Subject: Rotary selective wave soldering machine

We fit out assembly lines for makers of power electronics. We need a floor-standing rotary machine that fluxes, preheats and solders selected through-hole joints from below. One operator must load and unload without waiting for the soldering. We expect to take 60 a year.

The standard board is 110 x 80 mm, with 3 mm free of joints along its short edges and parts hanging up to 25 mm below it as it is carried round. The same holder must take a power module: base 120 x 132 mm, 160 mm tall, 1.6 kg, with locating holes of 4.2 and 3.2 mm at opposite corners, 114 and 100 mm apart along the two sides. The table carries up to 10 kg. Joint and solder wave must meet within 0.5 mm, and a change of station may take 2 s.

The solder is lead-free, up to 15 kg at 300 °C, ready within 90 minutes from cold. Shift staff must top it up and change the nozzle without tools. The flux is alcohol-based, so keep its vapour away from the control gear. The operator wants a live view of the wave beside the machine's and the plant's own pages.

Hands are at the table while it runs. Nothing under the boards may trap a finger, and hot parts must be out of reach from the loading places.

The machine comes in through a doorway 1.5 m wide and 2.1 m high; a signal lamp may come off for that. It may stand 1.8 m deep and weigh 700 kg, filled and loaded. Working height is 700 mm, adjustable by 20 mm either way.

The site gives 220 V, 50 Hz from a 16 A socket, 3 kW at most; air at 3 to 5 bar and nitrogen at 3 to 4 bar through 8 mm hoses, with 2 m³/h of nitrogen to spare. Two 160 mm extraction hoses come down from above.

# The design

**What turns and what moves under it**

Flux, preheat and solder each need a place, and so does unloading. If the operator is never to wait, loading needs more than one. That makes six stations: two for loading at the front, flux on the right, preheat and solder at the rear, unloading on the left. Four stations would force unloading and loading into one stop. Eight would bring the 200 x 224 mm carriers to within 3 mm of each other on the same circle. Six on a radius of 374 mm fit a disc of 1000 mm, which leaves room for a frame inside the doorway.

The board could be lifted off the table and moved over a fixed pot. That needs a gripper for two kinds of work, and the board loses its location. I leave the board in its carrier and move the pot. The price is a heavy stage: about 18 kg of pot and lift carriage by my estimate, plus 15 kg of solder.

At the solder station the work stands turned by 120°. The board's outline then covers 124 x 135 mm, and the module's window of 106 x 122 mm covers 159 x 153 mm. Strokes of 200 x 200 mm cover all of it, and the flux stage gets the same.

**Stopping the table in the right place**

A motor and gearbox alone would hold the table only by torque, and with backlash. I buy a six-stop roller-cam indexer, whose dwell locks the table mechanically. An 86 mm stepper drives it through a 10:1 reducer.

Inertia is about 4.4 kg m²: disc 2.4, carriers 0.5, work 10 x 0.387² = 1.5. Lowering the pot first takes about 0.5 s, so a step of 1.5 s would use up the 2 s allowed; the table steps in 1.3 s. If the cam keeps a third of its turn for the dwell, a usual cam law peaks at 5.5 x 1.05 / 0.867² = 7.7 rad/s², or 34 N m. I estimate 55 N m available at the steepest part of the cam, to be tested. A spring-applied brake on the motor stops the table in mid-step.

The disc is milled from 14 mm aluminium plate. It sits on a turned C45 hub with a 45 mm spigot and a dowel. The carriers are routed from laminate, in openings 1 mm oversize so that they can grow. The board's seat is 110.4 x 80.4 mm. The board rests on 2 mm along each short edge, and its long edges stay free for fingers. Below the short edges the nest is milled away 5 mm deep, which leaves a ledge of 1 mm; the full 6 mm would keep the nozzle from the outer joints. Pins of 4 and 3 mm locate the module, and being unequal they admit it one way only.

**Lifting a pot where there is no height**

The working height squeezes the solder stage. With the pot lowered, only 34 mm remain between the top saddle and the underside of the cradle. A lift below the pot would need 28 mm guides and 50 mm of stroke there, so it stands beside the pot.

The pot then hangs about 125 mm from the guides: 33 x 9.81 x 0.125 = 40 N m. Blocks 90 mm apart share that at 225 N each, which is light for 15 mm guides. The 400 W servo on a 5 mm lead gives 2π x 1.27 x 0.9 / 0.005 = 1.4 kN against 324 N of weight. A ball screw runs back under load, so this motor has a brake.

X and Y use the same motor size on a 10 mm lead, for about 700 N. The melt sets the pace there, not the motor: at 1 m/s² its surface rises 110 x 1/9.81 = 11 mm at the end of the bath. The flux stage is light, so steppers and 12 mm screws do.

All four beds for X and Y are sand-cast A356, with sole, channel and rail seats milled. The solder beds are 512 mm long with a deep channel. Milling them from solid would turn much of the block into chips, and 120 of each kind a year justify a pattern. The sides carry 2° of draft. Saddles, nut brackets and bearing blocks are milled 6061. Dowels under the end blocks set the two bearings of each screw in line.

Thirteen leads and hoses run to the solder stage's moving parts. Their drag chains bend at 55 mm, so a loop is 130 mm high. Only 90 mm is available above the base plate, so the X chain lies in a trough let in below it.

**Keeping the melt in and the bearings out**

Lead-free solder dissolves steel, so the crucible, pump and submerged screws are titanium grade 2. The crucible is folded from 2 mm sheet with a 5 mm inside radius and welded. It holds 1.2 x 2.2 x 1.08 = 2.85 L to the brim; 15 kg needs 15 / 7.4 = 2.0 L, and the pump takes some of the rest.

A pump with submerged bearings would need a seal in the melt. I put both bearings above the lid on a heat break and hang the impeller on a 12 mm shaft. A graphite bush throttles the leak with 0.3 mm of clearance round the shaft. The motor stands outside the pot and drives by a belt.

The wave must rise about 150 mm above the lowest level. At 700 rpm the 44 mm impeller's rim runs at 1.6 m/s, and u²/g is 265 mm. Some 60 % of that is enough, and the drive reaches 1500 rpm.

The nozzle is tinned C45, because the solder must wet it; it therefore wears. Magnets hold it, and its 25 mm foot lifts out through the 27 mm mouth of the nitrogen cone. A loose lid covers the filling slot.

**Cabinet, hands and fumes**

A cast base would be heavy. I weld hollow sections to an 8 mm base plate, then mill all the stage and pedestal pads to one plane in a single set-up. Panels and doors are laser-cut, folded and painted sheet, which needs no tooling at 60 a year. The hood bells are spun.

A smooth aluminium deck lies 30 mm under the boards from unloading to past the loading places. A finger in a carrier's window meets no fixed edge there, and no hand reaches down through it to the pot.

The control gear stands behind the front doors in its own steel case. A filtered fan blows in air from near the gap under those doors, to keep flux vapour out. A glass-ceramic pane covers the preheater's lamps. The stop button and door switches cut drives, heaters and valves.

Three monitors carry the wave, the machine and the plant. Two hoods lead to 160 mm connections that face upwards, one in front of the canopy and one through its roof.

**Building and servicing it**

The frame is welded, milled and painted first. Pedestal and indexer follow, then the stages, built up in place from the X beds; beds with guides, screw drives, lift and pump come ready from the bench. Preheater, flux supply and electrical case come next, then deck, disc and desk. The canopy is bolted on as one unit before wiring; its roof and windows follow, and doors and covers close the machine. Six doors give access below.

For filling, the stage drives to its rear left corner. The nozzle then stands 525 mm from the table's axis, clear of the disc's radius of 500 mm.

**Check against the brief**

- Loading without waiting: met by the layout, as two places for loading and one for unloading stand free while a board is soldered.
- Doorway and floor: met. Width is 1360 mm over the door pulls, depth 1616 mm over desk and switch handle, height 1840 mm with the signal tower off.
- Mass: met on paper. The nominal figure is 500 kg; my tally of pieces is nearer 560 kg, or 585 kg filled and loaded. The first machine must be weighed.
- Working height: met, 649 to 730 mm on the feet.
- Parts below the board: met, 30 mm in transit with the solder stage at its middle. Forward and to the right of that, the top of its lift motor comes under the boards' track and leaves only 16 mm, where parts may hang down 25 mm. No joint takes it there: with the nozzle under the board's right-hand corner, the motor stays √(302² + 344²) = 458 mm from the table's axis, and boards reach 445 mm. With the nozzle 2 mm under a joint, the nitrogen cone is only 22 mm below the board, so a 25 mm part within about 18 mm of the nozzle's axis would strike it. The nozzle must stand over 3 mm further out of the cone, or the buyer must say that no such part stands there.
- Joints along the short edges: to be tested. At 2 mm under a joint the nozzle's tip stands 4 mm up in the carrier's window, and in a plain window its 5 mm radius would keep its axis 7 mm from the board's edge, where joints may begin at 3 mm. The nest is therefore milled away below those edges, 5 mm deep and to 4 mm beyond the board. With its axis 3 mm inside the edge the nozzle reaches 5 - 3 = 2 mm past it, which leaves 2 mm beside the tip and 1 mm above it. Whether the 1 mm ledge bears board and heat, and lets the wave rise beside it, must be tested.
- Module: base and pins fit, but the height isn't settled. Its top passes at 669 + 160 = 829 mm, about 4 mm under the hood rims, and the welded canopy can be out by as much. The hoods must hang higher.
- Table load: not shown yet. Six modules weigh 9.6 kg and the drive is reckoned for 10 kg, but the indexer's permitted load must come from its maker. With 10 kg at one station the disc tips with 10 x 9.81 x 0.387 = 38 N m, to be checked against the indexer's bearings.
- Accuracy of 0.5 mm: to be tested. Board play alone takes 0.2 mm each way, and screws, not dowels, place the carriers, so the controller keeps a taught offset for each.
- Station change: to be tested. The table takes 1.3 s by calculation, and lowering the pot first about 0.5 s, which leaves 0.2 s. The step takes 34 N m of the estimated 55.
- Heating up: to be tested. Solder, plates and crucible need about 2.8 MJ; at 1.2 kW that is 39 minutes before losses. The pot's sides have only 12 mm of fibre and will run hot.
- Supply: to be tested. Heaters take 2.25 kW; PC, monitors and 24 V supply take 0.33 kW, leaving 0.42 kW for the drives on average.
- Air and nitrogen connections: met, with push-in fittings for 8 mm hose and regulators for 0.5 to 8 bar. Nitrogen is set at 1.5 m³/h; the cover it gives the wave is to be tested.
- Extraction: connections met, though the front hose must lean forward and to the right, as the canopy's face and the top monitor each stand about 10 mm in its way. The rear stub is 161.4 mm outside, so its hose must stretch a little. Capture is to be tested. The solder station's centre lies 156 mm from its hood's axis, just inside the 160 mm rim.
- Filling and nozzle change: no tools needed, but to be tested in heat-proof gloves. In plan the reach is 0.57 m to the nozzle and 0.61 m to the lid, round the front edge of the left window and under the rear hood, whose rim is 210 mm above the nozzle's tip. The left window must become a switched door, as the screen named below closes this way; both reaches shrink to 0.37 m.
- Live view: on the top monitor, but not of every joint. The camera rides with the pot and looks up at about 28°, so a window edge within 4 / tan 28° = 7.5 mm on its side hides the nozzle's tip. It must look up more steeply, or a second camera must be added.
- Control gear and flux vapour: separated; the case's overpressure is to be tested. Its fan draws from inside the front doors, so it needs a duct from the room if cabinet air gets there.
- Hands: trapping isn't ruled out yet, as the nests pass 661 - 637 = 24 mm above the deck and ISO 13854 asks for 25 mm for a finger; the deck must lie lower. Reach is met downwards but missed across the disc: nothing guards an empty carrier's window over the pot, 670 mm behind the loading places, or over the moving flux valve, 390 mm from the nearer one. Upright plates between the carriers and a fixed screen above them must shut off flux, preheat and solder; their inertia must be added. The disc's rim can still push with at least 55 / 0.5 = 110 N, and no sensor watches the loading places. A light curtain before loading and unloading must hold the table while a hand is in, at a distance worked out from its stopping time. The desk reaches 180 mm beyond the disc and the depth of 1.8 m allows 184 mm more: 364 mm, or 0.18 s for a hand at 2 m/s. Whether the table stops in that must be tested; it may take a stronger brake. The site's risk assessment must settle the rest.

Two more weak spots remain. A solder axis that meets its limit switch at 400 mm/s has 10 mm to stop, which is 8 m/s², and the melt would surge against the covers. The controller therefore slows it at 1 m/s² from 70 mm before each switch, so that it arrives there at 140 mm/s at most and stops at 1 m/s² too; until it has found its home sensor it goes no faster than that. An axis that has lost its place can still make the melt surge. And lamps at about 800 °C share a cabinet with alcohol vapour, so the pane's temperature and the draught must be measured before release. A flow switch in each duct drops the contactor of heaters and valves when the draught fails, so lamps and flux go off without the controller's help. The pot's heaters go off with them: the extraction must run while the pot heats up, and the controller stops the pump before the melt gets too cool. Whether the switches' vanes stay free in flux fumes must be tested. The pane must stay well below 400 °C, where isopropanol ignites.

The model that follows doesn't have the curtain, the shut-off stations, the window door, the lower deck, the higher hoods and the camera's full view yet; they hold up its release. So does the nozzle's height above its cone, unless the buyer rules out long parts beside a joint.

design.py (build123d, millimetres) builds the pieces and their assembly, and ends with product, the parts list, where each made piece names the folder of its shop programs. Its other words: bodies: what moves as one, the first standing still; joins: how the copies of a body hold; joints: a tree, each at 0 in the pose drawn; stops: copies that meet at the end of a range; couples: gears, screws, belts and cables; cables: drawn only; order: each copy with the way it comes from, and how far; show: about six seconds of the product at work; slings: cloth or cord fast to two bodies; carries: the load of its use; yearly: how many are made in a year; spec: the ratings, loads, sizes and flows of such a product; drives: what moves each axis; tools: tool points with their payload. Part 1 of 6:

FILE: design.py
"""Six-station rotary selective wave soldering machine: cabinet, turntable, flux stage, preheater and solder stage."""

import math
from contextlib import contextmanager
from functools import cache
from types import SimpleNamespace

from build123d import *


UP, DOWN, LEFT, RIGHT, FRONT, BACK = (0, 0, 1), (0, 0, -1), (-1, 0, 0), (1, 0, 0), (0, -1, 0), (0, 1, 0)
SIDES = (1, -1)
CUT = Mode.SUBTRACT
PITCH = {3: 0.5, 4: 0.7, 5: 0.8, 6: 1.0, 8: 1.25, 10: 1.5, 12: 1.75, 16: 2.0}
CLEAR = {3: 3.4, 4: 4.5, 5: 5.5, 6: 6.6, 8: 9, 10: 11, 16: 18}
COUNTERBORE = {3: (6.5, 3.5), 4: (8, 4.5), 5: (10, 5.5), 6: (11, 6.5), 8: (15, 8.5)}
RIVET_NUT = {4: (6.1, 11, 4.5), 6: (9, 15, 6)}  # its hole, its length, and how deep its thread begins
LEAD_IN, TIGHT, SNUG = 0.5, 0.016, 0.004  # how much larger a shaft is than its bearing: TIGHT for clearance C4, SNUG (k5) for normal clearance


def grid(us, vs):
    return [(u, v) for u in us for v in vs]


def corners(u, v, about=(0, 0)):
    return grid((about[0] - u, about[0] + u), (about[1] - v, about[1] + v))


def ring(diameter, count, start=0, about=(0, 0)):
    turns = [math.radians(start + 360 * k / count) for k in range(count)]
    return [(about[0] + diameter / 2 * math.cos(a), about[1] + diameter / 2 * math.sin(a)) for a in turns]


def shifted(points, by):
    return [(u + by[0], v + by[1]) for u, v in points]


def both(size):
    return (-size, size)


# ---- Cabinet
HALF, DEPTH, SKIRT, DECK, ROOF = 675, 1285, 100, 665, 1800
SKIN, SHEET, COVER_THICK = 2, 1.5, 1.2
INNER, EAVES = HALF - SKIN, ROOF - SHEET
TUBE, TUBE_WALL, BEAM, RUNNER = 50, 2.5, 70, 40
PLATE_Z, FLOOR = SKIRT + RUNNER, SKIRT + RUNNER + 8  # under and top face of the base plate
PAD, BED_PAD, PEDESTAL_PAD = 10, (60, 120), (40, 224)
DATUM = FLOOR + PAD  # the pads are milled to this plane in one set-up, after welding
AIR_INLETS = [((190, 510), (105, 205)), ((-500, -135), (262, 350)), ((-400, 190), (1090, 1180))]
DRIP_TRAYS, TRAY_LAP = {"Solder": ((-505, -135), (415, 705)), "Flux": ((-115, 575), (512, 705))}, 15
FOOT_X, FOOT_YS = 555, (130, 1155)
FOOT_PAD, FOOT_STUD, FOOT_WASHER = 20, 147, 3
RUNNER_YS, CROSS_YS = (45, 1240), (70, 385, 790, 1215)
LEG_X, LEG_YS = INNER - TUBE / 2, (SKIN + TUBE / 2, DEPTH - SKIN - TUBE / 2)
FRONT_TOP = DECK - 10
FRONT_BEAM_TOP, PASSAGE = 635, 330  # the boards pass over the front beam with 30 to spare
FRONT_BEAM_Z = FRONT_BEAM_TOP - TUBE / 2
FRONT_OPENING, SIDE_OPENING, SIDE_OPENING_TOP = 553, (130, 1130), 591
COLUMN_Y, REAR_FLANGE = 1138, 70
DOOR_DEPTH, DOOR_GAP, DOOR_Z, PIVOT = 20, 3, SKIRT + 1.6, 11
FRONT_DOOR = (FRONT_OPENING - 1.5 * DOOR_GAP, 476)
SIDE_DOOR = ((SIDE_OPENING[1] - SIDE_OPENING[0]) / 2 - 1.5 * DOOR_GAP, 486)
DOOR_SWING = math.degrees(2 * math.atan((PIVOT + DOOR_GAP) / PIVOT))  # until its face meets the panel's edge
PULL, PULL_CUP, PULL_Z, PULL_IN = (62, 94), (34, 64), 336, 68
PULL_SCREWS = [(0, -40), (0, 40)]
LUG_LENGTH, HINGE_ARM, LUG_THICK = 60, 125, 6
CATCH_SCREWS, CATCH_IN = [(-35, 0), (35, 0)], 42
SIDE_MIDDLE = sum(SIDE_OPENING) / 2
COVER_X = HALF - REAR_FLANGE + 9
REAR_BEAM_Z, LOWER_COVER_ZS, UPPER_COVER_ZS = 525, (190, 325, 460), (590, 975, 1360, 1735)
INLET, MAIN_SWITCH, GAS_INLETS = (520, 230), (520, 640), [(410, 408), (340, 408)]
SERVICE_X, SERVICE_TOP, SERVICE_LAP = 290, 700, 15  # the fixed rear panel that takes switch, gland and gas inlets
SWITCH_SCREWS, PLUG_AT = corners(24, 24), (450, 1355, 26)
INNER_POST, WALL_Y = (453, COLUMN_Y + 22), COLUMN_Y + 7
HATCH, HATCH_SCREWS = (555, 735), corners(62, 38)
STOP_BOX, STOP_SCREWS, BEAM_WAY = (637, 628), corners(25, 24), 90
BUTTON_BOX, BUTTON_SCREWS, BUTTON_XS = (491, 621), corners(101, 22), (-30, 9, 48, 87)

# ---- Desk and turntable
TABLE_Y, DISC, DISC_THICK, DISC_TOP = 385, 1000, 14, 675
DISC_Z = DISC_TOP - DISC_THICK
DESK_THICK, DESK_HALF, DESK_FRONT, DESK_CORNER, DESK_OPENING, PIT = 12, 622, -295, 280, 1014, 455
ARM_X, ARM_END, ARM_SCREW_YS = 480, 40, (-150, -70)
ANGLE_YS, ANGLE_SCREW_X = (200, 690, 1060), 592
STATIONS, CARRIER_R, CARRIER = 6, 374, (200, 224)
CARRIER_THICK, CARRIER_SUNK, NEST, NEST_THICK = 4, 3, (180, 206), 11
POCKET, POCKET_AT, POCKET_FLOOR, OPENING = (122, 134), (12, 20), 8, (106, 122)
BOARD_SEAT, BOARD_FLOOR = (110.4, 80.4), 6  # for the standard board of 110 x 80
NEST_RELIEF, RELIEF_DEPTH = (118, 92), 5  # from below, so that the nozzle's tip passes under the board's short edges; it ends short of the pins
NEST_PINS = {4: (-57, -50), 3: (57, 50)}  # unequal, so that the work goes in one way only
CARRIER_SCREWS, NEST_SCREWS = corners(92, 104), grid(both(82), (0,)) + grid((0,), both(96))
HUB, HUB_HEIGHT, HUB_SPIGOT, HUB_CIRCLE, HUB_DOWEL, DOWEL = 140, 40, 45, 82, (56, 0), 8
OUTPUT_DOWEL, DOWEL_LENGTH, DOWEL_SEAT, FOOT_DOWEL = (HUB_CIRCLE / 2, 0), 16, 10, 6
HUB_Z = DISC_Z - HUB_HEIGHT
OUTPUT_FLANGE, OUTPUT_PILOT, HOME_TARGET = (100, 12), 40, (0, 62)
HUB_RELIEF, TARGET_SCREW = 6.5, (10, 16)  # outside the flange the hub stands back from the home sensor, which sees only this screw's head
INDEXER_TOP = HUB_Z - OUTPUT_FLANGE[1]
INDEXER_Z = INDEXER_TOP - 150
CAM_Y, CAM_Z, INDEXER_HALF, INDEXER_YS = -80, INDEXER_Z + 75, 80, (-140, 78)
INDEXER_SCREWS, PEDESTAL_SCREWS, PEDESTAL_PLATE = grid(both(97), (-120, 58)), corners(95, 95), 12
INDEXER_DOWELS, PEDESTAL_DOWELS = grid(both(97), (-31,)), grid(both(95), (0,))
GUARD_DECK = [(-170, -85), (170, -85), (325, 5), (470, 240), (470, 285), (-90, 285), (-90, 500), (-612, 500), (-612, 425), (-470, 425), (-470, 240), (-325, 5)]
GUARD_BEAM_SCREWS, GUARD_PILLARS, GUARD_ANGLE_Y = grid(both(315), LEG_YS[:1]), grid(both(65), (-120,)), 462
REDUCER_LENGTH, REDUCER_SCREWS, REDUCER_RATIO = 110, ring(100, 4), 10


def station(k):
    """The middle of the board at station k: 0 flux, 1 preheat, 2 solder, 3 unloading, 4 and 5 loading."""
    return Pos(0, TABLE_Y) * Rot(0, 0, 360 * k / STATIONS) * Pos(CARRIER_R + POCKET_AT[0], POCKET_AT[1])


# ---- Canopy
POST, POST_WALL, RAIL_HEIGHT = 40, 1.5, 20
POST_X, FRAME_YS = 648, (397, 757, 1117)
FRAME_IN, FRAME_FRONT, FRAME_BACK = POST_X - POST / 2, FRAME_YS[0] - POST / 2, FRAME_YS[2] + POST / 2
SILL_Z, CEILING_Z, SHELF_RAIL_Z, TOP_Z = DECK + RAIL_HEIGHT, 1342, 1565, EAVES - POST
RAIL_SCREW_YS = (470, 1040)
FASCIA = [(FRAME_FRONT, 1346), (362, 1346), (280, 1408), (280, 1718), (335, ROOF), (FRAME_FRONT, ROOF)]
FASCIA_SCREWS, FASCIA_SCREW_X = {1: (0.25, 0.75), 2: (0.07, 0.5, 0.93), 3: (0.17, 0.83)}, 660
WINDOW_THICK, WINDOW_OPENING, WINDOW_ZS = 5, ((412, 1104), (725, 1765)), (760, 1060, 1420, 1720)
SLEEVE, SLEEVE_FLANGE, SLEEVE_HOLE = (4.3, 6), (10, 0.8), 7.5  # under the windows' screws
FAN_X, FAN_YS, FAN_Z, FAN_SCREWS = 650, (520, 757, 994), 1681, corners(52.5, 52.5)
WINDOW_VENTS, VENT = grid(range(442, 1073, 35), range(1630, 1741, 22)), 9
PC_AT, PC_SCREWS = (628, 800), grid((-50, -190), both(170))
ROOF_SCREWS, CEILING_SCREW_XS = (-560, 0, 560), (-540, 540)
TOWER, TOWER_SCREWS, TOWER_ZS = (499, 450), ring(54, 3, 90), (85, 200, 257, 325, 385, 398)
MONITOR, MONITOR_DEEP, MONITOR_SOCKET, VESA = (510, 272), 45, 100, corners(50, 50)
TOP_MONITOR_Z, LOW_MONITOR = 1568, (259, 275, 1110)
POLE, POLE_Y, POLE_SCREWS = 50, 445, grid(both(36), (-13, 33))
LAMP_X, LAMP_SCREW_XS, LAMP_WAY = -335, (-250, 250), (-535, 455)
DUCT, DUCT_FRONTS, DUCT_PORT = (182, 755, 30), ((320, 125), (-215, 485)), (70, 160)
DUCT_EARS, COLLAR, COLLAR_Y, HOOD_Y = grid(both(101), (272, 632)), 159, 85, 380  # the collar is a spigot for duct 160, EN 1506
DUCT_Z = CEILING_Z - DUCT[2]
EXHAUST, EXHAUST_AT = (160.2, 161.4), (DUCT_FRONTS[1][0], DUCT_FRONTS[1][1] + COLLAR_Y)
EXHAUST_HOLE, EXHAUST_STUB, COLLAR_SCREW = 168, 40, (0, 20)
FLOW_AT, FLOW_SCREWS, FLOW_FLANGE, FLOW_HOLE = (0, 190), [(-18, 0), (18, 0)], 3, 20  # the flow switch, between hood and collar
HOOD_TUBE, HOOD_SCREWS, BELL, BELL_RIM_Z, BELL_TOP_Z = 127, ring(148, 4, 45), 320, 834, 878

# ---- Linear axes. Each lies along its own x, the motor at +x, z up from the floor of its bed.
SCREW_Z, BED_FLOOR, BED_HALF, RIB_IN, RAIL_Y, RAIL_SEAT, GUIDE_HEIGHT = 31, 13, 70, 42, 55, 27, 28
SLIDE_Z, SADDLE_THICK, SADDLE_HALF = RAIL_SEAT + GUIDE_HEIGHT, 12, 76
STAGE_STEP = BED_FLOOR + SLIDE_Z + SADDLE_THICK
BLOCK_HOLES, RAIL_PITCH, END_BLOCK, TAIL_THICK, NUT_BRACKET = corners(13, 13), 60, 62, 16, 30
FOOT_SPAN, SEAT_SPAN = 150, 50
BED_FEET, BED_SEAT = corners(FOOT_SPAN, 30), corners(SEAT_SPAN, 30)
FOOT_DOWELS, SEAT_DOWELS = grid(both(FOOT_SPAN), (0,)), grid(both(SEAT_SPAN), (0,))
HEAD_TOP, GUARD_SHEET, GUARD_SCREW, SHIM = 56, 1, (11, 40), 0.5
BUFFER, SENSOR_SCREW = 12, 5  # a sensor's screw lies so far to one side of its middle, its sensing spot to the other
LIMIT_GAP = 5  # from the stroke's end to a limit's spot; it trips 3 before the spot, so 2 past the stroke
HEAD_FEET, TAIL_FEET, RETAINER_SCREWS = grid((31, 51), both(23)), [(0, -23), (0, 23)], corners(15, 15, (0, SCREW_Z))
HEAD_DOWELS, TAIL_DOWELS, TAIL_DOWEL = grid((11, 51), (0,)), grid((-TAIL_THICK / 2,), both(12)), 4  # they set both bearings of a screw in line
SERVO = SimpleNamespace(size=60, pilot=50, spigot=3, holes=24.75, m=5, shaft=14, reach=30, flange=7)
STEPPER = SimpleNamespace(size=57, pilot=38.1, spigot=1.6, holes=23.57, m=4, shaft=8, reach=21, flange=5)
BIG_STEPPER = SimpleNamespace(size=86, pilot=73, spigot=1.6, holes=34.8, m=6, shaft=14, reach=32, flange=9)
HORIZONTAL = dict(stroke=200, lead=10, wing=30, nut_screws=corners(8, 26), drawn=0)
SOLDER = SimpleNamespace(name="Solder", rail=410, overrun=12, blocks=120, head=205, tail=-205, screw=16, journal=12, bearing=28, stub=10, tail_bearing=(10, 26, 8),
                         nut=(28, 48, 40, 38, 5, 57), flange_screw=20, flange_hole=16, motor=SERVO, face=80, coupling=(30, 34, 64), saddle=90, chain_x=130, chain_y=215, **HORIZONTAL)
FLUX = SimpleNamespace(name="Flux", rail=350, overrun=8, blocks=70, head=175, tail=-175, screw=12, journal=10, bearing=26, stub=8, tail_bearing=(8, 22, 7),
                       nut=(24, 40, 30, 32, 4, 40), flange_screw=16, flange_hole=9.5, motor=STEPPER, face=71, coupling=(25, 35, 60), saddle=60, chain_x=112, chain_y=128, **HORIZONTAL)
LIFT = SimpleNamespace(**{**vars(SOLDER), **dict(name="Lift", rail=220, blocks=90, head=67, tail=-48, stroke=50, overrun=5, lead=5, wing=38,
                                                 nut=(28, 48, 40, 38, 5, 42), nut_screws=corners(8, 12), drawn=-25)})
NOZZLE, FLUX_TIP, PREHEAT = ((round(station(k).position.X), round(station(k).position.Y)) for k in (2, 0, 1))
SOLDER_AT, FLUX_AT, FLUX_OFFSET = (NOZZLE[0] - 52, NOZZLE[1] + 78), (FLUX_TIP[0] + 38, FLUX_TIP[1]), 38
TOP_SADDLE_Z = DATUM + STAGE_STEP + BED_FLOOR + SLIDE_Z
LIFT_SADDLE_THICK, LIFT_FACE, LIFT_PLATE, LIFT_ORIGIN, LIFT_TOP = 20, 86, 15, 68, 197
LIFT_RAIL_X, LIFT_BLOCK_X, CARRIAGE_THICK, CARRIAGE_HALF, CARRIAGE_XS = 82, 53, 12, 78, (-40, 182)
CARRIAGE_Z = -LIFT_PLATE - GUIDE_HEIGHT
LIFT_FOOT_YS, GUSSET_UP, GUSSET_FLAT, SIDE_PLATE = both(60), (-20, 40), (45, 79), 10
RIB_SCREW_XS, CRADLE_Z, CRADLE_THICK, CRADLE_SCREW_XS = (-26, 36, 98), 368, 8, (-60, 60)
CAMERA_SCREWS, CAMERA_AT, CAMERA_TURN, CAMERA_Z = grid((126, 146), (-CARRIAGE_THICK / 2,)), (-128, -48), 20, 536
SOLDER_SHIELD_SCREWS, FLUX_SHIELD_SCREWS = grid(both(25), (-60, 8)), grid((0,), (-66, -44, 44, 66))
CHAIN_HEIGHT, CHAIN_RUN, CHAIN_FEET = 20, 90, [(50, -9), (50, 9)]
WIDE_CHAIN, NARROW_CHAIN, CHAIN_WALL, CHAIN_DIVIDER = 104, 40, 1.5, 2.5
CHAIN_SIDE = {WIDE_CHAIN: 5, NARROW_CHAIN: 2.5}  # how thick the side links are
SOLDER_LOOP = 2 * 55 + CHAIN_HEIGHT  # the solder chains bend at 55, over 7.5 times their thickest lead
TROUGH, TROUGH_THICK, TROUGH_Z, TRAY_RISE = ((-228, 165), both(59)), 3, DATUM + STAGE_STEP - SOLDER_LOOP, 12
TROUGH_LIP, EDGE_STRIP, STRIP_WALL = 147, (100, 12), 3  # the base plate overhangs the trough where the leads come in, and the strip grips that lip
FLUX_SHIELD = (both(185), (-105, FLUX.chain_y + NARROW_CHAIN / 2 + 4))
VALVE_TOP, VALVE_SCREW_ZS, VALVE_PORTS = 630, (560, 590), (596, 578, 560)

# ---- Solder pot. Its origin is the nozzle's axis; heights are the machine's.
POT_Y, POT_HALF, BATH, BATH_WALL, HEATER_THICK = 60, (88, 146), (120, 220, 108), 2, 12
BATH_BEND = 2.5 * BATH_WALL  # the least inside radius of titanium grade 2 sheet, ASTM B265
SHELL_Z, PILLAR, LID_THICK, FILLER_YS = CRADLE_Z + 6, 135, 4, (42, 78)
RIM_Z = SHELL_Z + SHEET + PILLAR
LID_Z = RIM_Z + 2 * LID_THICK
PILLARS, TIE_YS, HEATER_Z = corners(45, 137, (0, POT_Y)), both(120), 448
COVER_SCREWS, PUMP_PLATE_SCREWS, POT_EARTH = grid(both(76), (-70, 30)), grid(both(76), (90, 190)), (-48, 150)
PUMP_Y, PUMP_MOTOR_Y, PUMP_Z, PUMP_HEIGHT, VOLUTE_DEPTH = 110, 260, 414, 24, 18
PUMP_TOP = PUMP_Z + PUMP_HEIGHT
PUMP_FLOOR_SCREWS, RISER_SCREWS, HOUSING_SCREWS = [(0, -18), (-22, 50), (22, 50), (0, 139.5)], [(-18, 0), (18, 0)], ring(42, 4, 45)
IMPELLER, VANES, HOUSING, HOUSING_HEIGHT, BRIDGE_THICK = 44, 8, 52, 33, 5
COLUMN, PILOT, HEAT_BREAK = (26, 32), (25.96, 3), 7  # body, column, heat break and bearing housing centre each other by pilots of one size
BEARING_Z, BRIDGE_Z = LID_Z + HEAT_BREAK + PILOT[1], LID_Z + HEAT_BREAK + HOUSING_HEIGHT
PUMP_MOTOR_Z = BRIDGE_Z - GUARD_SHEET - LID_THICK
PULLEY_Z, PULLEY_PITCH, GUARD_POSTS, GUARD_POST = BRIDGE_Z + BRIDGE_THICK + 1.5, 20 * 5 / math.pi, [(0, 152), (0, 203)], 23
SEAT_Z, TIP_Z, NOZZLE_BORE, MAGNETS = 586, 624, 6, ring(19, 4, 45)
CONE_TOP, CONE_MOUTH = TIP_Z - 20, 27  # the nozzle's foot passes the mouth
CONE_SCREWS, PROBES, GAS_PORT, PLUG_Z, PLUG_SCREWS = ring(68, 3, 90), [(46, 160), (46, 132)], (48, -34), 420, [(-26, 0), (26, 0)]

# ---- Preheater, flux supply and electrical panel
HEATER_BOX, HEATER_BOX_Z, LAMP_XS, LAMP_Z = (200, 220, 56), 544, (-40, 40), 30
STAND_TOP_SCREWS, STAND_FEET = grid((-15, 15), both(40)), grid((85,), both(40))
TANK_AT, TANK, TANK_TOP, TANK_YS, TANK_FEET = (540, 930), 96, 209, both(60), grid((0,), both(140))
SERVICE_AT, SERVICE_FEET = (330, 1120), grid(both(100), (-22,))
REGULATORS, FLOWMETER, SOLENOIDS = shifted(GAS_INLETS, (-SERVICE_AT[0], -FLOOR)), (-80, 250), [(40, 110), (-35, 110)]
TANK_REGULATOR, SELECTOR, SPILL_TRAY = (15, 360), (88, 360), (140, 234, 70)
PANEL_Y, PANEL_XS, PANEL_TOP, PANEL_FEET = 200, (-570, 90), 572, grid((-520, -240, 40), (222,))
PANEL_DEPTH, DRIVE_Z = 40, 477
SERVO_DRIVES, STEPPER_DRIVES = grid((-530, -470, -410, -350), (DRIVE_Z,)), grid((-290, -242, -194), (DRIVE_Z,))
SUPPLY_48, FILTER, IO_BOARD = (-125, DRIVE_Z), (-55, DRIVE_Z), (35, DRIVE_Z)
DIN_Z, DIN_SCREW_XS, TRUNK_ZS, TRUNK_SCREW_XS = 255, (-548, -240, 68), (172, 338), (-500, -240, 20)
CASE_Y, CASE_OPENING, CASE_WAY, CASE_FAN = 56, ((-546, 66), (190, 548)), (166, TRUNK_ZS[1]), (-430, 270)
CASE_SCREWS, CASE_COVER_SCREWS = grid((222,), (230, 490)), grid((-530, -240, 60), (178, 560))
TRUNK_SLOTS = range(-530, 41, 30)
BOARD, BOARD_HOLES, BOARD_STANDOFF = (70, 100), corners(30, 45), 10
EARTH_STUD, STUD_HEIGHT, CEILING_EARTH, STAND_EARTH = (70, 215), 6, (380, 1080), (35, 220)
DOOR_EARTH, DOOR_FLOOR_EARTH = (1, 170), (21, 35)  # on a door's hinge flange, and on the base plate, from the door's pivot
FLOOR_EARTHS = {"panel": (EARTH_STUD[0], 130), "desk": (590, 1125), "canopy": (CEILING_EARTH[0], 1215),
                "preheater": tuple((station(1) * Pos(0, STAND_EARTH[0])).position)[:2]}


# ======================================================================== Features
def spot(way, level, point):
    """A place on a face that looks along way. Points are (x, y) on level faces, (x, z) on front and back, (y, z) on the sides."""
    at = list(point)
    at.insert([abs(c) for c in way].index(1), level)
    return Location(Plane(origin=at, x_dir=(0, 1, 0) if way[0] else (1, 0, 0), z_dir=way))


def block(xs, ys, zs, mode=Mode.ADD, r=0, along=Axis.Z):
    solid = Solid.make_box(abs(xs[1] - xs[0]), abs(ys[1] - ys[0]), abs(zs[1] - zs[0]), Plane((min(xs), min(ys), min(zs))))
    add(solid.fillet(r, solid.edges().filter_by(along)) if r else solid, mode=mode)


def bosses(way, level, points, diameter, height, mode=Mode.ADD):
    add([spot(way, level, p) * Solid.make_cylinder(diameter / 2, height) for p in points], mode=mode)


def boss(way, level, diameter, height, point=(0, 0)):
    bosses(way, level, [point], diameter, height)


def holes(way, level, points, diameter, depth):
    add([spot(way, level, p) * Pos(0, 0, -depth) * Solid.make_cylinder(diameter / 2, depth) for p in points], mode=CUT)


def hole(way, level, diameter, depth, point=(0, 0)):
    holes(way, level, [point], diameter, depth)


def counterbores(way, level, points, m, depth, sunk=None):
    holes(way, level, points, CLEAR[m], depth)
    holes(way, level, points, COUNTERBORE[m][0], sunk or COUNTERBORE[m][1])


def cones(way, level, points, diameter, depth):
    """Chamfers of 45 degrees, this wide at the mouths of holes."""
    add([spot(way, level, p) * Pos(0, 0, -depth) * Solid.make_cone(diameter / 2 - depth, diameter / 2, depth) for p in points], mode=CUT)


def countersinks(way, level, points, m, depth):
    holes(way, level, points, CLEAR[m], depth)
    cones(way, level, points, 2.24 * m, 0.62 * m)


def seat(way, level, diameter, depth, point=(0, 0)):
    """A bore that takes a bearing or a pilot, with its lead-in."""
    hole(way, level, diameter, depth, point)
    cones(way, level, [point], diameter + 2 * LEAD_IN, 2 * LEAD_IN)


def outline(points, r=0):
    face = Face(Wire.make_polygon([Vector(p) for p in points]))
    face = face if face.normal_at().Z > 0 else -face
    return face.fillet_2d(r, face.vertices()) if r else face


def slab(face, thickness, plane=Plane.XY, mode=Mode.ADD):
    extrude(plane * face, thickness, dir=plane.z_dir, mode=mode)


def turned(points, at=Location()):
    """A body of revolution about z through points (radius, height)."""
    add(at * Solid.revolve(Plane.XZ * outline(points), 360, Axis.Z))


def hexagon(across_flats, zs, at=Location()):
    add(at * Pos(0, 0, zs[0]) * Solid.extrude(outline(ring(across_flats / math.cos(math.pi / 6), 6)), (0, 0, zs[1] - zs[0])))


def box_tube(axis, span, size, wall):
    """Cold-formed hollow section about an axis; size is given along the two other axes, in the order x, y, z."""
    for less, radius, mode in ((0, 2 * wall, Mode.ADD), (wall, wall, CUT)):
        spans = [both(s / 2 - less) for s in size]
        spans.insert("XYZ".index(axis), span)
        block(*spans, mode=mode, r=radius, along=getattr(Axis, axis))


def inset(points, by, closed=True):
    """The polygon or open line whose sides lie so far to the left of those through points."""
    points = [Vector(p) for p in points]
    sides = [(a, (b - a).normalized()) for a, b in zip(points, points[1:] + points[:closed])]
    lines = [(a + Vector(-d.Y, d.X) * k, d) for (a, d), k in zip(sides, by)]
    meet = lambda one, two: one[0] + one[1] * ((two[0] - one[0]).cross(two[1]).Z / one[1].cross(two[1]).Z)
    inside = [meet(a, b) for a, b in zip(lines, lines[1:])]
    if closed:
        return [meet(lines[-1], lines[0])] + inside
    return [lines[0][0]] + inside + [points[-1] + lines[-1][0] - sides[-1][0]]


def folded(points, t, r=None):
    """The section of a sheet, t thick, that lies to the left of the line through points; inside radius r, or t."""
    r = r or t
    near, far = [Vector(p) for p in points], inset(points, [t] * len(points), closed=False)
    face = outline(near + far[::-1])
    for k in range(1, len(near) - 1):
        to_left = (near[k] - near[k - 1]).cross(near[k + 1] - near[k]).Z > 0
        for corner, radius in ((near[k], r + t if to_left else r), (far[k], r if to_left else r + t)):
            face = face.fillet_2d(radius, [face.vertices().sort_by_distance(corner)[0]])
    return face


def pan(points, t, flanges, plane=Plane.XY, gap=1, short=None):
    """A sheet inside an anticlockwise outline; side k is folded up to the height flanges[k], inside radius t.
    A flange ends gap before the next flange, and short[k] before a plain edge."""
    bends, base, count = inset(points, [2 * t if h else 0 for h in flanges]), [], len(points)
    for k, height in enumerate(flanges):
        a, b = bends[k], bends[(k + 1) % count]
        along = (b - a).normalized()
        a += along * (gap if height and flanges[k - 1] else 0)
        b -= along * (gap if height and flanges[(k + 1) % count] else 0)
        base += [a, b] if height and flanges[(k + 1) % count] else [a]
        if height:
            cut = along * (short or {}).get(k, 0)
            a, b = a + cut * (not flanges[k - 1]), b - cut * (not flanges[(k + 1) % count])
            section = folded([(-gap, 0), (2 * t, 0), (2 * t, height)], t)
            add(plane * Solid.extrude(Plane(b, x_dir=(along.Y, -along.X, 0), z_dir=-along) * section, a - b))
    slab(outline(base), t, plane)


def rectangle(us, vs):
    return [(us[0], vs[0]), (us[1], vs[0]), (us[1], vs[1]), (us[0], vs[1])]


def swapped(points):
    return [(v, u) for u, v in points]


# ======================================================================== Parts list
PIECES = {}
WHITE, ALLOY, STAINLESS, BLACK = "#eeede2 paint", "aluminium", "stainless steel", "black plastic"
TUBING, PANEL, MILLED, INOX, TITANIUM = "mild steel S235", "steel DC01", "aluminium 6061-T6", "stainless steel 304", "titanium grade 2"
BARE = {INOX: STAINLESS, TITANIUM: "titanium"}


def made(name, material, finish, **more):
    PIECES[name] = {"folder": name.lower().replace(" ", "_"), "material": material, "finish": finish, **more}
    return cache


def bought(name, sold_as, finish=None, grams=None, **more):
    PIECES[name] = {"bought": sold_as, **({"finish": finish} if finish else {}), **({"grams": grams} if grams else {}), **more}
    return cache


def threads(way, level, points, m, depth, male=False, pitch=None):
    """Threads that start on a face and run in from it."""
    ends = [(spot(way, level, p).position, (spot(way, level, p) * Pos(0, 0, -depth)).position) for p in points]
    return [{"male": male, "d": m, "pitch": pitch or PITCH[m], "from": list(a), "to": list(b)} for a, b in ends]


# ======================================================================== Standard parts
FASTENERS = {"Cap screw": "ISO4762", "Button screw": "ISO7380", "Countersunk screw": "ISO10642", "Set screw": "ISO4026"}


@cache
def make_cap_screw(m, length):
    head, key = {3: (5.5, 2.5), 4: (7, 3), 5: (8.5, 4), 6: (10, 5), 8: (13, 6), 10: (16, 8)}[m]
    with BuildPart() as screw:
        turned([(0, -length), (0.4 * m, -length), (m / 2, 0.1 * m - length), (m / 2, 0), (head / 2, 0), (head / 2, m), (0, m)])
        slab(outline(ring(key * 1.155, 6)), m, Plane.XY.offset(0.45 * m), CUT)
    return screw.part


@cache
def make_button_screw(m, length):
    with BuildPart() as screw:
        turned([(0, -length), (m / 2, -length), (m / 2, 0), (0.95 * m, 0), (0.93 * m, 0.15 * m), (0.72 * m, 0.38 * m), (0.4 * m, 0.55 * m), (0, 0.55 * m)])
        slab(outline(ring(0.7 * m, 6)), m, Plane.XY.offset(0.2 * m), CUT)
    return screw.part


@cache
def make_countersunk_screw(m, length):
    with BuildPart() as screw:
        turned([(0, -length), (m / 2, -length), (m / 2, -0.62 * m), (1.12 * m, 0), (0, 0)])
        slab(outline(ring(0.7 * m, 6)), m, Plane.XY.offset(-0.45 * m), CUT)
    return screw.part


@cache
def make_set_screw(m, length):
    with BuildPart() as screw:
        turned([(0, -length), (0.38 * m, -length), (m / 2, 0.12 * m - length), (m / 2, 0), (0, 0)])
        slab(outline(ring(0.58 * m, 6)), m, Plane.XY.offset(-0.39 * length), CUT)
    return screw.part


@cache
def make_ring(bore, outside, width):
    with BuildPart() as part:
        boss(UP, 0, outside, width)
        hole(UP, width, bore, width)
    return part.part


@cache
def make_rivet_nut(m):
    """With a reduced head, flush with the face; its bulge behind the wall is left off."""
    outside, length, plain = RIVET_NUT[m]
    with BuildPart() as part:
        boss(DOWN, 0, outside, length)
        hole(UP, 0, m, length)
        hole(UP, 0, m + 0.6, plain)
    return part.part


for size, (_, nut_length, plain_length) in RIVET_NUT.items():
    bought(f"Rivet nut M{size}", f"blind rivet nut M{size} x {nut_length}, reduced head", "zinc steel", threads=threads(UP, -plain_length, [(0, 0)], size, nut_length - plain_length))

GROMMETS = {"Ceiling grommet": (36, SHEET, 28, "rubber"), "Beam grommet": (18, TUBE_WALL, 12, "rubber"), "Case grommet": (56, COVER_THICK, 50, "rubber")}
for grommet, (opening, wall, _, compound) in GROMMETS.items():
    bought(grommet, f"{compound} grommet for a hole of {opening} in a wall of {wall}", "black rubber", material=compound)


@cache
def make_grommet(name):
    opening, wall, bore, _ = GROMMETS[name]
    r = opening / 2
    with BuildPart() as part:
        turned([(bore / 2, 2), (r + 2, 2), (r + 2, 0), (r, 0), (r, -wall), (r + 0.8, -wall), (r - 0.5, -wall - 2), (bore / 2, -wall - 2)])
    return part.part


@cache
def make_dowel(diameter, length):
    with BuildPart() as dowel:
        boss(UP, 0, diameter, length)
        chamfer(dowel.edges().filter_by(GeomType.CIRCLE), diameter / 10)
    return dowel.part


def race(bore, outside):
    """The diameter at which a bearing's two rings meet."""
    return bore + 0.32 * (outside - bore)


@cache
def make_inner_ring(bore, outside, width):
    return make_ring(bore, race(bore, outside), width)


@cache
def make_outer_ring(bore, outside, width):
    return make_ring(race(bore, outside) + 0.1, outside, width)


BEARINGS = {"7001": (12, 28, 8), "7000": (10, 26, 8), "6000": (10, 26, 8), "608": (8, 22, 7), "6000 HT": (10, 26, 8)}
for number, sold_as in (("7001", "angular contact ball bearing 7001"), ("7000", "angular contact ball bearing 7000"), ("6000", "BEARING 6000"),
                        ("608", "BEARING 608"), ("6000 HT", "ball bearing 6000 ZZ C4, high-temperature grease")):
    bought(f"Bearing {number} inner ring", sold_as, "steel")
    bought(f"Bearing {number} outer ring", sold_as, "steel")


# ======================================================================== Base frame, welded
@made("Runner", TUBING, WHITE)
def make_runner():
    with BuildPart() as runner:
        box_tube("Y", RUNNER_YS, (TUBE, RUNNER), TUBE_WALL)
        holes(UP, RUNNER / 2, grid((0,), FOOT_YS), CLEAR[16], RUNNER)
    return runner.part


@made("Cross tube", TUBING, WHITE)
def make_cross_tube():
    with BuildPart() as tube:
        box_tube("X", both(FOOT_X - TUBE / 2), (TUBE, RUNNER), TUBE_WALL)
        hole(DOWN, -RUNNER / 2, 6.6, TUBE_WALL)  # vent
    return tube.part


def base_plate_threads():
    """Tapped holes of the base plate, by size."""
    at = lambda frame, points: [tuple((frame * Pos(*p)).position)[:2] for p in points]
    return {6: at(PREHEATER, STAND_FEET) + PANEL_FEET + shifted(TANK_FEET, TANK_AT) + shifted(SERVICE_FEET, SERVICE_AT),
            4: [p for catch in CATCHES for p in at(catch, CATCH_SCREWS)] + at(FLUX_X_CHAIN, CHAIN_FEET) + list(FLOOR_EARTHS.values())}


@made("Base plate", TUBING, WHITE)
def make_base_plate():
    clear, ear = 30, FRONT_OPENING + 10
    half = [(ear, clear), (ear, SKIN), (INNER - 4, SKIN), (INNER, SKIN + 4), (INNER, SIDE_OPENING[0] - 10), (HALF - clear, SIDE_OPENING[0] - 10),
            (HALF - clear, SIDE_OPENING[1] + 10), (INNER, SIDE_OPENING[1] + 10), (INNER, DEPTH - SKIN - 4), (INNER - 4, DEPTH - SKIN)]
    with BuildPart() as plate:
        slab(outline(half + [(-x, y) for x, y in half[::-1]]), FLOOR - PLATE_Z)
        for xs, ys in AIR_INLETS:
            block(xs, ys, (0, FLOOR), CUT, 20)
        for spans in DRIP_TRAYS.values():
            block(*[(low + TRAY_LAP, high - TRAY_LAP) for low, high in spans], (0, FLOOR), CUT, 20)
        mouth = (TROUGH[0][0] + TROUGH_THICK, TROUGH_LIP), both(TROUGH[1][1] - TROUGH_THICK)
        block(*[(at + low, at + high) for at, (low, high) in zip(SOLDER_X_CHAIN.position, mouth)], (0, FLOOR), CUT, 5)
        holes(DOWN, 0, grid(both(FOOT_X), FOOT_YS), CLEAR[16], FLOOR - PLATE_Z)
        for m, points in base_plate_threads().items():
            holes(DOWN, 0, points, m, FLOOR - PLATE_Z)
    return plate.part


@made("Bed pad", TUBING, WHITE)
def make_bed_pad():
    with BuildPart() as pad:
        block(both(BED_PAD[0] / 2), both(BED_PAD[1] / 2), (0, PAD))
        holes(UP, PAD, shifted(BED_FEET[2:], (-FOOT_SPAN, 0)), 6, PAD)
        hole(UP, PAD, DOWEL, PAD)
    return pad.part


@made("Pedestal pad", TUBING, WHITE)
def make_pedestal_pad():
    with BuildPart() as pad:
        block(both(PEDESTAL_PAD[0] / 2), both(PEDESTAL_PAD[1] / 2), (0, PAD))
        holes(UP, PAD, [(0, y) for _, y in PEDESTAL_SCREWS[:2]], 8, PAD)
        hole(UP, PAD, FOOT_DOWEL, PAD)
    return pad.part


@made("Chain trough", TUBING, WHITE)
def make_chain_trough():
    """It hangs under the base plate, so that the solder X chain has room for its bend."""
    with BuildPart() as trough:
        pan(rectangle(*TROUGH), TROUGH_THICK, [PLATE_Z - TROUGH_Z + TROUGH_THICK] * 4)
        holes(DOWN, 0, CHAIN_FEET, 4, TROUGH_THICK)
    return trough.part


@bought("Edge strip", "clip-on EPDM edge protection strip with steel core, for plate of 8, 100 long", "black rubber", 25, material="rubber EPDM")
def make_edge_strip():
    """The solder stage's leads and hoses run over it into the trough."""
    (length, grip), plate = EDGE_STRIP, FLOOR - PLATE_Z
    with BuildPart() as strip:
        block((-STRIP_WALL, grip), both(length / 2), (-STRIP_WALL, plate + STRIP_WALL))
        fillet(strip.edges().filter_by(Axis.Y).group_by(Axis.X)[0], 5)
        block((0, grip), both(length / 2), (0, plate), CUT)
    return strip.part


def drip_tray(name):
    """It lies under its stage and lifts out; the welds that close its corners are left off."""
    with BuildPart() as tray:
        pan(rectangle(*DRIP_TRAYS[name]), GUARD_SHEET, [10] * 4)
    return tray.part


@made("Solder drip tray", INOX, STAINLESS)
def make_solder_drip_tray():
    return drip_tray("Solder")


@made("Flux drip tray", INOX, STAINLESS)
def make_flux_drip_tray():
    return drip_tray("Flux")


@made("Foot pad", TUBING, WHITE)
def make_foot_pad():
    with BuildPart() as pad:
        block(both(TUBE / 2), both(TUBE / 2), (-FOOT_PAD, 0))
        hole(UP, 0, 16, FOOT_PAD)
    return pad.part


@made("Leg", TUBING, WHITE)
def make_leg():
    with BuildPart() as leg:
        box_tube("Z", (0, DECK - BEAM - FLOOR), (TUBE, TUBE), TUBE_WALL)
    return leg.part


@made("Side beam", TUBING, WHITE)
def make_side_beam():
    with BuildPart() as beam:
        box_tube("Y", (2 * SKIN, DEPTH - 2 * SKIN), (TUBE, BEAM), TUBE_WALL)
        holes(UP, BEAM / 2, grid((0,), RAIL_SCREW_YS), RIVET_NUT[6][0], TUBE_WALL)
        hole(DOWN, -BEAM / 2, 18, TUBE_WALL, (0, BEAM_WAY))  # lets out the stop button's lead
    return beam.part


BOX_SCREWS = shifted(BUTTON_SCREWS, BUTTON_BOX) + shifted(STOP_SCREWS[::3], STOP_BOX)
BEAM_NUTS, HEADER_NUT, PANEL_NUTS = BOX_SCREWS[::2], BOX_SCREWS[1], BOX_SCREWS[3::2]
BUTTON_WAY, STOP_WAY = (BUTTON_BOX[0] - 70, FRONT_BEAM_Z + 2), STOP_BOX


@made("Front beam", TUBING, WHITE)
def make_front_beam():
    with BuildPart() as beam:
        box_tube("X", both(INNER - TUBE), (TUBE, TUBE), TUBE_WALL)
        holes(FRONT, -TUBE / 2, shifted(BEAM_NUTS, (0, -FRONT_BEAM_Z)), RIVET_NUT[4][0], TUBE_WALL)
        holes(FRONT, -TUBE / 2, shifted([BUTTON_WAY], (0, -FRONT_BEAM_Z)), 18, TUBE)
        holes(UP, TUBE / 2, shifted(GUARD_BEAM_SCREWS, (0, -LEG_YS[0])), RIVET_NUT[4][0], TUBE_WALL)
    return beam.part


@made("Rear beam", TUBING, WHITE)
def make_rear_beam():
    with BuildPart() as beam:
        box_tube("X", both(INNER - TUBE), (TUBE, BEAM), TUBE_WALL)
        hole(DOWN, -BEAM / 2, 6.6, TUBE_WALL)  # vent
    return beam.part


@made("Back post", TUBING, WHITE)
def make_back_post():
    with BuildPart() as post:
        box_tube("Z", (0, EAVES - DECK), (POST, POST), POST_WALL)
    return post.part


@made("Back rail", TUBING, WHITE)
def make_back_rail():
    with BuildPart() as rail:
        box_tube("X", both(INNER - POST), (POST, POST), POST_WALL)
        holes(UP, POST / 2, grid(ROOF_SCREWS, (0,)), RIVET_NUT[4][0], POST_WALL)
    return rail.part


@made("Inner post", TUBING, WHITE)
def make_inner_post():
    with BuildPart() as post:
        box_tube("Z", (0, EAVES - FLOOR), (POST, POST), TUBE_WALL)
    return post.part


@made("Desk arm", TUBING, WHITE)
def make_desk_arm():
    with BuildPart() as arm:
        block(both(20), (ARM_SCREW_YS[0] - 30, ARM_END), (0, DECK - FRONT_TOP))
        holes(DOWN, 0, grid((0,), ARM_SCREW_YS), CLEAR[6], DECK - FRONT_TOP)
    return arm.part


@made("Arm block", TUBING, WHITE)
def make_arm_block():
    with BuildPart() as spacer:
        block(both(20), (SKIN + 2 * TUBE_WALL, ARM_END), (FRONT_BEAM_TOP, FRONT_TOP))
    return spacer.part


GUARD_ANGLE_SCREW = (-ANGLE_SCREW_X, GUARD_ANGLE_Y)


@made("Guard deck", "aluminium 5052-H32", "black paint")
def make_guard_deck():
    """One smooth floor, 30 under the boards, from the unloading station to past the loading ones: a finger in a window meets no fixed edge
    when the table turns, and no hand reaches the pot or the drives. Its screws lie outside the windows' track."""
    with BuildPart() as deck:
        slab(outline(GUARD_DECK, 10), SKIN)
        holes(DOWN, 0, GUARD_BEAM_SCREWS + shifted(GUARD_PILLARS, (0, TABLE_Y)), CLEAR[4], SKIN)
        hole(DOWN, 0, CLEAR[6], SKIN, GUARD_ANGLE_SCREW)
    return deck.part


DECK_PILLAR = FRONT_BEAM_TOP - INDEXER_TOP


@bought("Deck pillar", f"hexagon pillar M4 x {DECK_PILLAR}, male and female", "nickel",
        threads=threads(UP, 0, [(0, 0)], 4, 8, male=True) + threads(UP, DECK_PILLAR, [(0, 0)], 4, 7))
def make_deck_pillar():
    return hex_pillar(4, 7, DECK_PILLAR, 8)


@bought("Nut M6", "ISO4032 M6")
def make_nut_m6():
    return nut(6, 10, 5.2)


@made("Desk angle", TUBING, WHITE)
def make_desk_angle():
    with BuildPart() as angle:
        slab(folded([(0, -45), (0, 0), (-50, 0)], 5), 60, Plane.XZ.offset(-30))
        hole(UP, 0, CLEAR[6], 5, (ANGLE_SCREW_X - INNER + TUBE, 0))
    return angle.part


@made("Hinge lug", TUBING, WHITE)
def make_hinge_lug():
    with BuildPart() as lug:
        with BuildSketch():
            with Locations((LUG_LENGTH / 2 - 9, 0)):
                SlotOverall(LUG_LENGTH, 18)
        extrude(amount=LUG_THICK)
        hole(DOWN, 0, 5, LUG_THICK)
    return lug.part


@made("Hinge arm", TUBING, WHITE)
def make_hinge_arm():
    """It reaches out from under the frame and carries a door."""
    with BuildPart() as arm:
        slab(outline([(-8, -8), (HINGE_ARM, -17), (HINGE_ARM, 17), (-8, 8)], 7), LUG_THICK)
        hole(DOWN, 0, 5, LUG_THICK)
    return arm.part


# ======================================================================== Cabinet panels and doors
COVER_LEFT, COVER_RIGHT = grid((-COVER_X,), LOWER_COVER_ZS + UPPER_COVER_ZS), grid((COVER_X,), UPPER_COVER_ZS[1:])
COVER_MIDDLE = grid((SERVICE_X,), LOWER_COVER_ZS + UPPER_COVER_ZS[:1])
REAR_SCREWS = COVER_LEFT + COVER_MIDDLE + COVER_RIGHT


def side_panel(with_stop_box):
    """The right-hand panel: corner, door surround and rear column in one sheet."""
    with BuildPart() as panel:
        slab(folded([(FRONT_OPENING, 0), (HALF, 0), (HALF, DEPTH), (HALF - REAR_FLANGE, DEPTH)], SKIN), ROOF - SKIRT, Plane.XY.offset(SKIRT))
        block((0, HALF), (0, COLUMN_Y), (DECK, ROOF), CUT)
        block((0, HALF), SIDE_OPENING, (SKIRT, SIDE_OPENING_TOP), CUT)
        holes(BACK, DEPTH, COVER_RIGHT if with_stop_box else [(-x, z) for x, z in COVER_LEFT], RIVET_NUT[4][0], SKIN)
        if with_stop_box:
            holes(FRONT, 0, BEAM_NUTS[1:], CLEAR[4], SKIN)
            holes(FRONT, 0, PANEL_NUTS, RIVET_NUT[4][0], SKIN)
            hole(FRONT, 0, 14, SKIN, (STOP_WAY[0] + 6, STOP_WAY[1]))
    return panel.part


@made("Right panel", PANEL, WHITE)
def make_right_panel():
    return side_panel(True)


@made("Left panel", PANEL, WHITE)
def make_left_panel():
    with BuildPart() as panel:
        add(side_panel(False).mirror(Plane.YZ))
    return panel.part


@made("Header", PANEL, WHITE)
def make_header():
    with BuildPart() as header:
        block(both(FRONT_OPENING), (0, SKIN), (FRONT_BEAM_TOP - TUBE - 4, FRONT_TOP))
        block(both(PASSAGE), (0, SKIN), (FRONT_BEAM_TOP, DECK), CUT, 8, Axis.Y)
        hole(FRONT, 0, CLEAR[4], SKIN, BEAM_NUTS[0])
        hole(FRONT, 0, RIVET_NUT[4][0], SKIN, HEADER_NUT)
        hole(FRONT, 0, 18, SKIN, BUTTON_WAY)
    return header.part


@made("Rear wall", PANEL, WHITE)
def make_rear_wall():
    with BuildPart() as wall:
        block((INNER_POST[0] + POST / 2, INNER), both(SKIN / 2), (DECK, EAVES))
        block((HATCH[0] - 50, HATCH[0] + 50), both(SKIN), (HATCH[1] - 26, HATCH[1] + 26), CUT, 8, Axis.Y)
        holes(FRONT, -SKIN / 2, shifted(HATCH_SCREWS, HATCH), RIVET_NUT[4][0], SKIN)
    return wall.part


@made("Hatch", PANEL, WHITE)
def make_hatch():
    with BuildPart() as hatch:
        block(both(72), (-SHEET, 0), both(48), r=4, along=Axis.Y)
        holes(BACK, 0, HATCH_SCREWS, CLEAR[4], SHEET)
    return hatch.part


def door(size, hand):
    """A door pan about its pivot, its face toward -y; it reaches toward +x (hand 1) or -x (hand -1)."""
    width, height = size
    xs = sorted((-hand * PIVOT, hand * (width - PIVOT)))
    pull = (hand * (width - PIVOT - PULL_IN), PULL_Z - DOOR_Z)
    with BuildPart() as pan_:
        pan(rectangle((-xs[1], -xs[0]), (0, height)), SHEET, [DOOR_DEPTH] * 4, Plane((0, -PIVOT, 0), x_dir=LEFT, z_dir=BACK))
        hole(UP, height, 6.5, height)
        hole((-hand, 0, 0), -hand * PIVOT, CLEAR[4], SHEET, DOOR_EARTH)
        block([pull[0] + k for k in both(PULL_CUP[0] / 2 + 0.3)], (-PIVOT, 0), [pull[1] + k for k in both(PULL_CUP[1] / 2 + 0.3)], CUT, 3, Axis.Y)
        holes(FRONT, -PIVOT, shifted(PULL_SCREWS, pull), CLEAR[3], SHEET)
    return pan_.part


@made("Front door left", PANEL, WHITE)
def make_front_door_left():
    return door(FRONT_DOOR, 1)


@made("Front door right", PANEL, WHITE)
def make_front_door_right():
    return door(FRONT_DOOR, -1)


@made("Side door left", PANEL, WHITE)
def make_side_door_left():
    return door(SIDE_DOOR, 1)


@made("Side door right", PANEL, WHITE)
def make_side_door_right():
    return door(SIDE_DOOR, -1)


@bought("Door pull", "recessed stainless pull 62 x 94", "#8d918a paint", 90, threads=threads(BACK, 0, PULL_SCREWS, 3, 4))
def make_door_pull():
    with BuildPart() as pull:
        block(both(PULL[0] / 2), (-5, 0), both(PULL[1] / 2), r=4, along=Axis.Y)
        chamfer(pull.faces().sort_by(Axis.Y)[0].edges(), 2)
        block(both(PULL_CUP[0] / 2), (0, 15), both(PULL_CUP[1] / 2), r=3, along=Axis.Y)
        block(both(PULL_CUP[0] / 2 - 2), (-5, 13.5), both(PULL_CUP[1] / 2 - 2), CUT, 2, Axis.Y)
        holes(BACK, 0, PULL_SCREWS, 3, 4.3)
    return pull.part


HINGE_SHOULDER = 4

@bought("Hinge pin", "shoulder screw 6 x 4, M5 x 5, 12.9", "steel", threads=threads(UP, 0, [(0, 0)], 5, 5, male=True))
def make_hinge_pin():
    with BuildPart() as pin:
        turned([(0, -5), (2.5, -5), (2.5, 0), (3, 0), (3, HINGE_SHOULDER), (5, HINGE_SHOULDER), (5, HINGE_SHOULDER + 4.5), (0, HINGE_SHOULDER + 4.5)])
        slab(outline(ring(3.5, 6)), 3, Plane.XY.offset(HINGE_SHOULDER + 2), CUT)
    return pin.part


@bought("Hinge washer", "NYLON M6", "white plastic")
def make_hinge_washer():
    return make_ring(6.4, 12, DOOR_Z - SKIRT)


@bought("Door catch", "double magnetic door catch, 40 N a door, with two door switches 24 V", BLACK, 60)
def make_door_catch():
    with BuildPart() as catch:
        block(both(42), (-8, 8), (0, 4))
        block(both(28), (-8, 8), (0, 16))
        for side in SIDES:  # each magnet reaches past its door's flange to the flat of the leaf
            block((6 * side, 28 * side), (SHEET - CATCH_IN, 0), (0, 16))
        holes(UP, 4, CATCH_SCREWS, CLEAR[4], 4)
    return catch.part


def vent_slots(xs, zs):
    with BuildSketch() as slots:
        with Locations(grid(xs, zs)):
            SlotOverall(70, 7)
    return slots.sketch


@made("Service panel", PANEL, WHITE)
def make_service_panel():
    with BuildPart() as panel:
        block((SERVICE_X - SERVICE_LAP, HALF - REAR_FLANGE), (-SKIN, 0), (SKIRT, SERVICE_TOP))
        holes(BACK, 0, COVER_MIDDLE, RIVET_NUT[4][0], SKIN)
        holes(BACK, 0, shifted(SWITCH_SCREWS, MAIN_SWITCH), CLEAR[4], SKIN)
        holes(BACK, 0, [INLET], 20.5, SKIN)
        holes(BACK, 0, [MAIN_SWITCH], 44, SKIN)
        holes(BACK, 0, GAS_INLETS, 14.5, SKIN)
    return panel.part


@made("Lower rear cover", PANEL, WHITE)
def make_lower_rear_cover():
    with BuildPart() as cover:
        block((-COVER_X - 10, SERVICE_X + 10), (0, COVER_THICK), (SKIRT, REAR_BEAM_Z - 1))
        slab(vent_slots(range(-400, 101, 100), range(320, 441, 20)), -COVER_THICK, Plane.XZ, CUT)
        holes(FRONT, 0, [p for p in REAR_SCREWS if p[1] < REAR_BEAM_Z], CLEAR[4], COVER_THICK)
    return cover.part


@made("Upper rear cover", PANEL, WHITE)
def make_upper_rear_cover():
    with BuildPart() as cover:
        block(both(COVER_X + 10), (0, COVER_THICK), (REAR_BEAM_Z + 1, ROOF))
        slab(vent_slots(range(-300, 301, 100), range(1560, 1681, 20)), -COVER_THICK, Plane.XZ, CUT)
        block((SERVICE_X + 10, HALF), (0, COVER_THICK), (SKIRT, SERVICE_TOP - 10), CUT, 5, Axis.Y)
        holes(FRONT, 0, [p for p in REAR_SCREWS if p[1] > REAR_BEAM_Z], CLEAR[4], COVER_THICK)
    return cover.part


@made("Rating plate", "aluminium 5052-H32", "black paint")
def make_rating_plate():
    with BuildPart() as plate:
        block((0, 1), both(60), both(40), r=4, along=Axis.X)
    return plate.part


@bought("Foot", "levelling foot 80, stud M16 x 125, 8.8", "black rubber", 480, material="steel", threads=threads(UP, FOOT_STUD, [(0, 0)], 16, 113, male=True))
def make_foot():
    with BuildPart() as foot:
        turned([(0, 0), (39, 0), (40, 2), (40, 11), (36, 16), (14, 22), (8, 22), (8, FOOT_STUD), (0, FOOT_STUD)])
        hexagon(22, (22, 33))
    return foot.part


def nut(m, across_flats, height):
    with BuildPart() as part:
        hexagon(across_flats, (0, height))
        hole(DOWN, 0, m, height)
    return part.part


@bought("Foot washer", "ISO7089 M16")
def make_foot_washer():
    return make_ring(17, 30, FOOT_WASHER)


@bought("Foot nut", "ISO4032 M16")
def make_foot_nut():
    return nut(16, 24, 14.8)


STOP_STATION = "emergency stop station 68 x 68, two NC contacts 24 V 3 A"
STOP_FIXINGS = STOP_SCREWS[::3]


@bought("Stop box base", STOP_STATION, BLACK, 70)
def make_stop_box_base():
    with BuildPart() as base:
        block(both(34), (-30, 0), both(34), r=5, along=Axis.Y)
        holes(BACK, 0, STOP_FIXINGS, CLEAR[4], 30)
        hole(BACK, 0, 14, 12, (6, 0))
    return base.part


@bought("Stop box lid", STOP_STATION, "#f59a14 plastic", 50)
def make_stop_box_lid():
    with BuildPart() as lid:
        block(both(34), (-62, -30), both(34), r=5, along=Axis.Y)
        fillet(lid.faces().sort_by(Axis.Y)[0].edges(), 2)
        holes(FRONT, -62, STOP_SCREWS, 8, 5)
        counterbores(FRONT, -62, STOP_FIXINGS, 4, 32, sunk=26)
    return lid.part


@bought("Stop mushroom", STOP_STATION, "#d81e24 plastic", 30)
def make_stop_mushroom():
    with BuildPart() as head:
        turned([(0, 0), (14, 0), (14, 16), (20, 18), (20, 28), (17, 32), (9, 34), (0, 34)], spot(FRONT, -62, (0, 0)))
    return head.part


@bought("Button box", "four-way control box 218 x 64 x 45", "#f08c12 plastic", 180)
def make_button_box():
    with BuildPart() as box:
        block(both(109), (-45, 0), both(32), r=4, along=Axis.Y)
        block(both(106), (-42, 0), both(15), CUT)
        holes(FRONT, -45, grid(BUTTON_XS, (0,)), 19, 3)
        counterbores(FRONT, -45, BUTTON_SCREWS, 4, 45, sunk=39)
    return box.part


@cache
def make_push_button():
    with BuildPart() as button:
        turned([(0, -30), (9.5, -30), (9.5, 0), (11.5, 0), (11, 2), (8, 2), (8, 1), (7, 1), (7, 3), (0, 3)])
    return button.part


BUTTON_THREAD = threads(UP, 0, [(0, 0)], 19, 12, male=True, pitch=1)
bought("Push button", "metal push button M19 x 1, 24 V 2 A", "chrome", 25, threads=BUTTON_THREAD)
bought("Lit push button", "metal push button M19 x 1 with green ring light, 24 V 2 A", "#2fd04a plastic", 25, threads=BUTTON_THREAD)


@bought("Panel nut", "panel nut M19 x 1", "nickel", threads=threads(UP, 3, [(0, 0)], 19, 3, pitch=1))
def make_panel_nut():
    return nut(19, 22, 3)


@bought("Main switch", "lockable main switch 2-pole 250 V 25 A", "#d8b21e plastic", 220, threads=threads(FRONT, 0, SWITCH_SCREWS, 4, 8))
def make_main_switch():
    with BuildPart() as switch:
        block(both(33), (0, 10), both(33), r=5, along=Axis.Y)
        boss(FRONT, 0, 42, 55)
        boss(BACK, 10, 44, 8)
        block(both(7), (18, 36), both(24), r=3, along=Axis.Y)
        holes(FRONT, 0, SWITCH_SCREWS, 4, 8)
    return switch.part


@bought("Mains plug", "mains plug IEC 60309, 230 V 16 A, 2 poles and earth", "#2456a8 plastic", 130)
def make_mains_plug():
    with BuildPart() as plug:
        turned([(0, 0), (14, 0), (16, 22), (26, 50), (26, 88), (21.7, 88), (21.7, 124), (19, 124), (19, 90), (0, 90)])
        bosses(UP, 90, ring(17.5, 3), 5, 32)
    return plug.part


def bulkhead(thread, bore):
    with BuildPart() as fitting:
        boss(UP, -14, thread, 34)
        hexagon(thread + 5, (0, 7))
        hole(UP, 20, bore, 34)
    return fitting.part


@bought("Mains gland", "cable gland M20 x 1.5 with cord grip", BLACK, 15, threads=threads(UP, 0, [(0, 0)], 20, 14, male=True, pitch=1.5))
def make_mains_gland():
    return bulkhead(20, 10.4)


@bought("Gland nut", "ISO4035 M20x1.5")
def make_gland_nut():
    return nut(20, 30, 10)
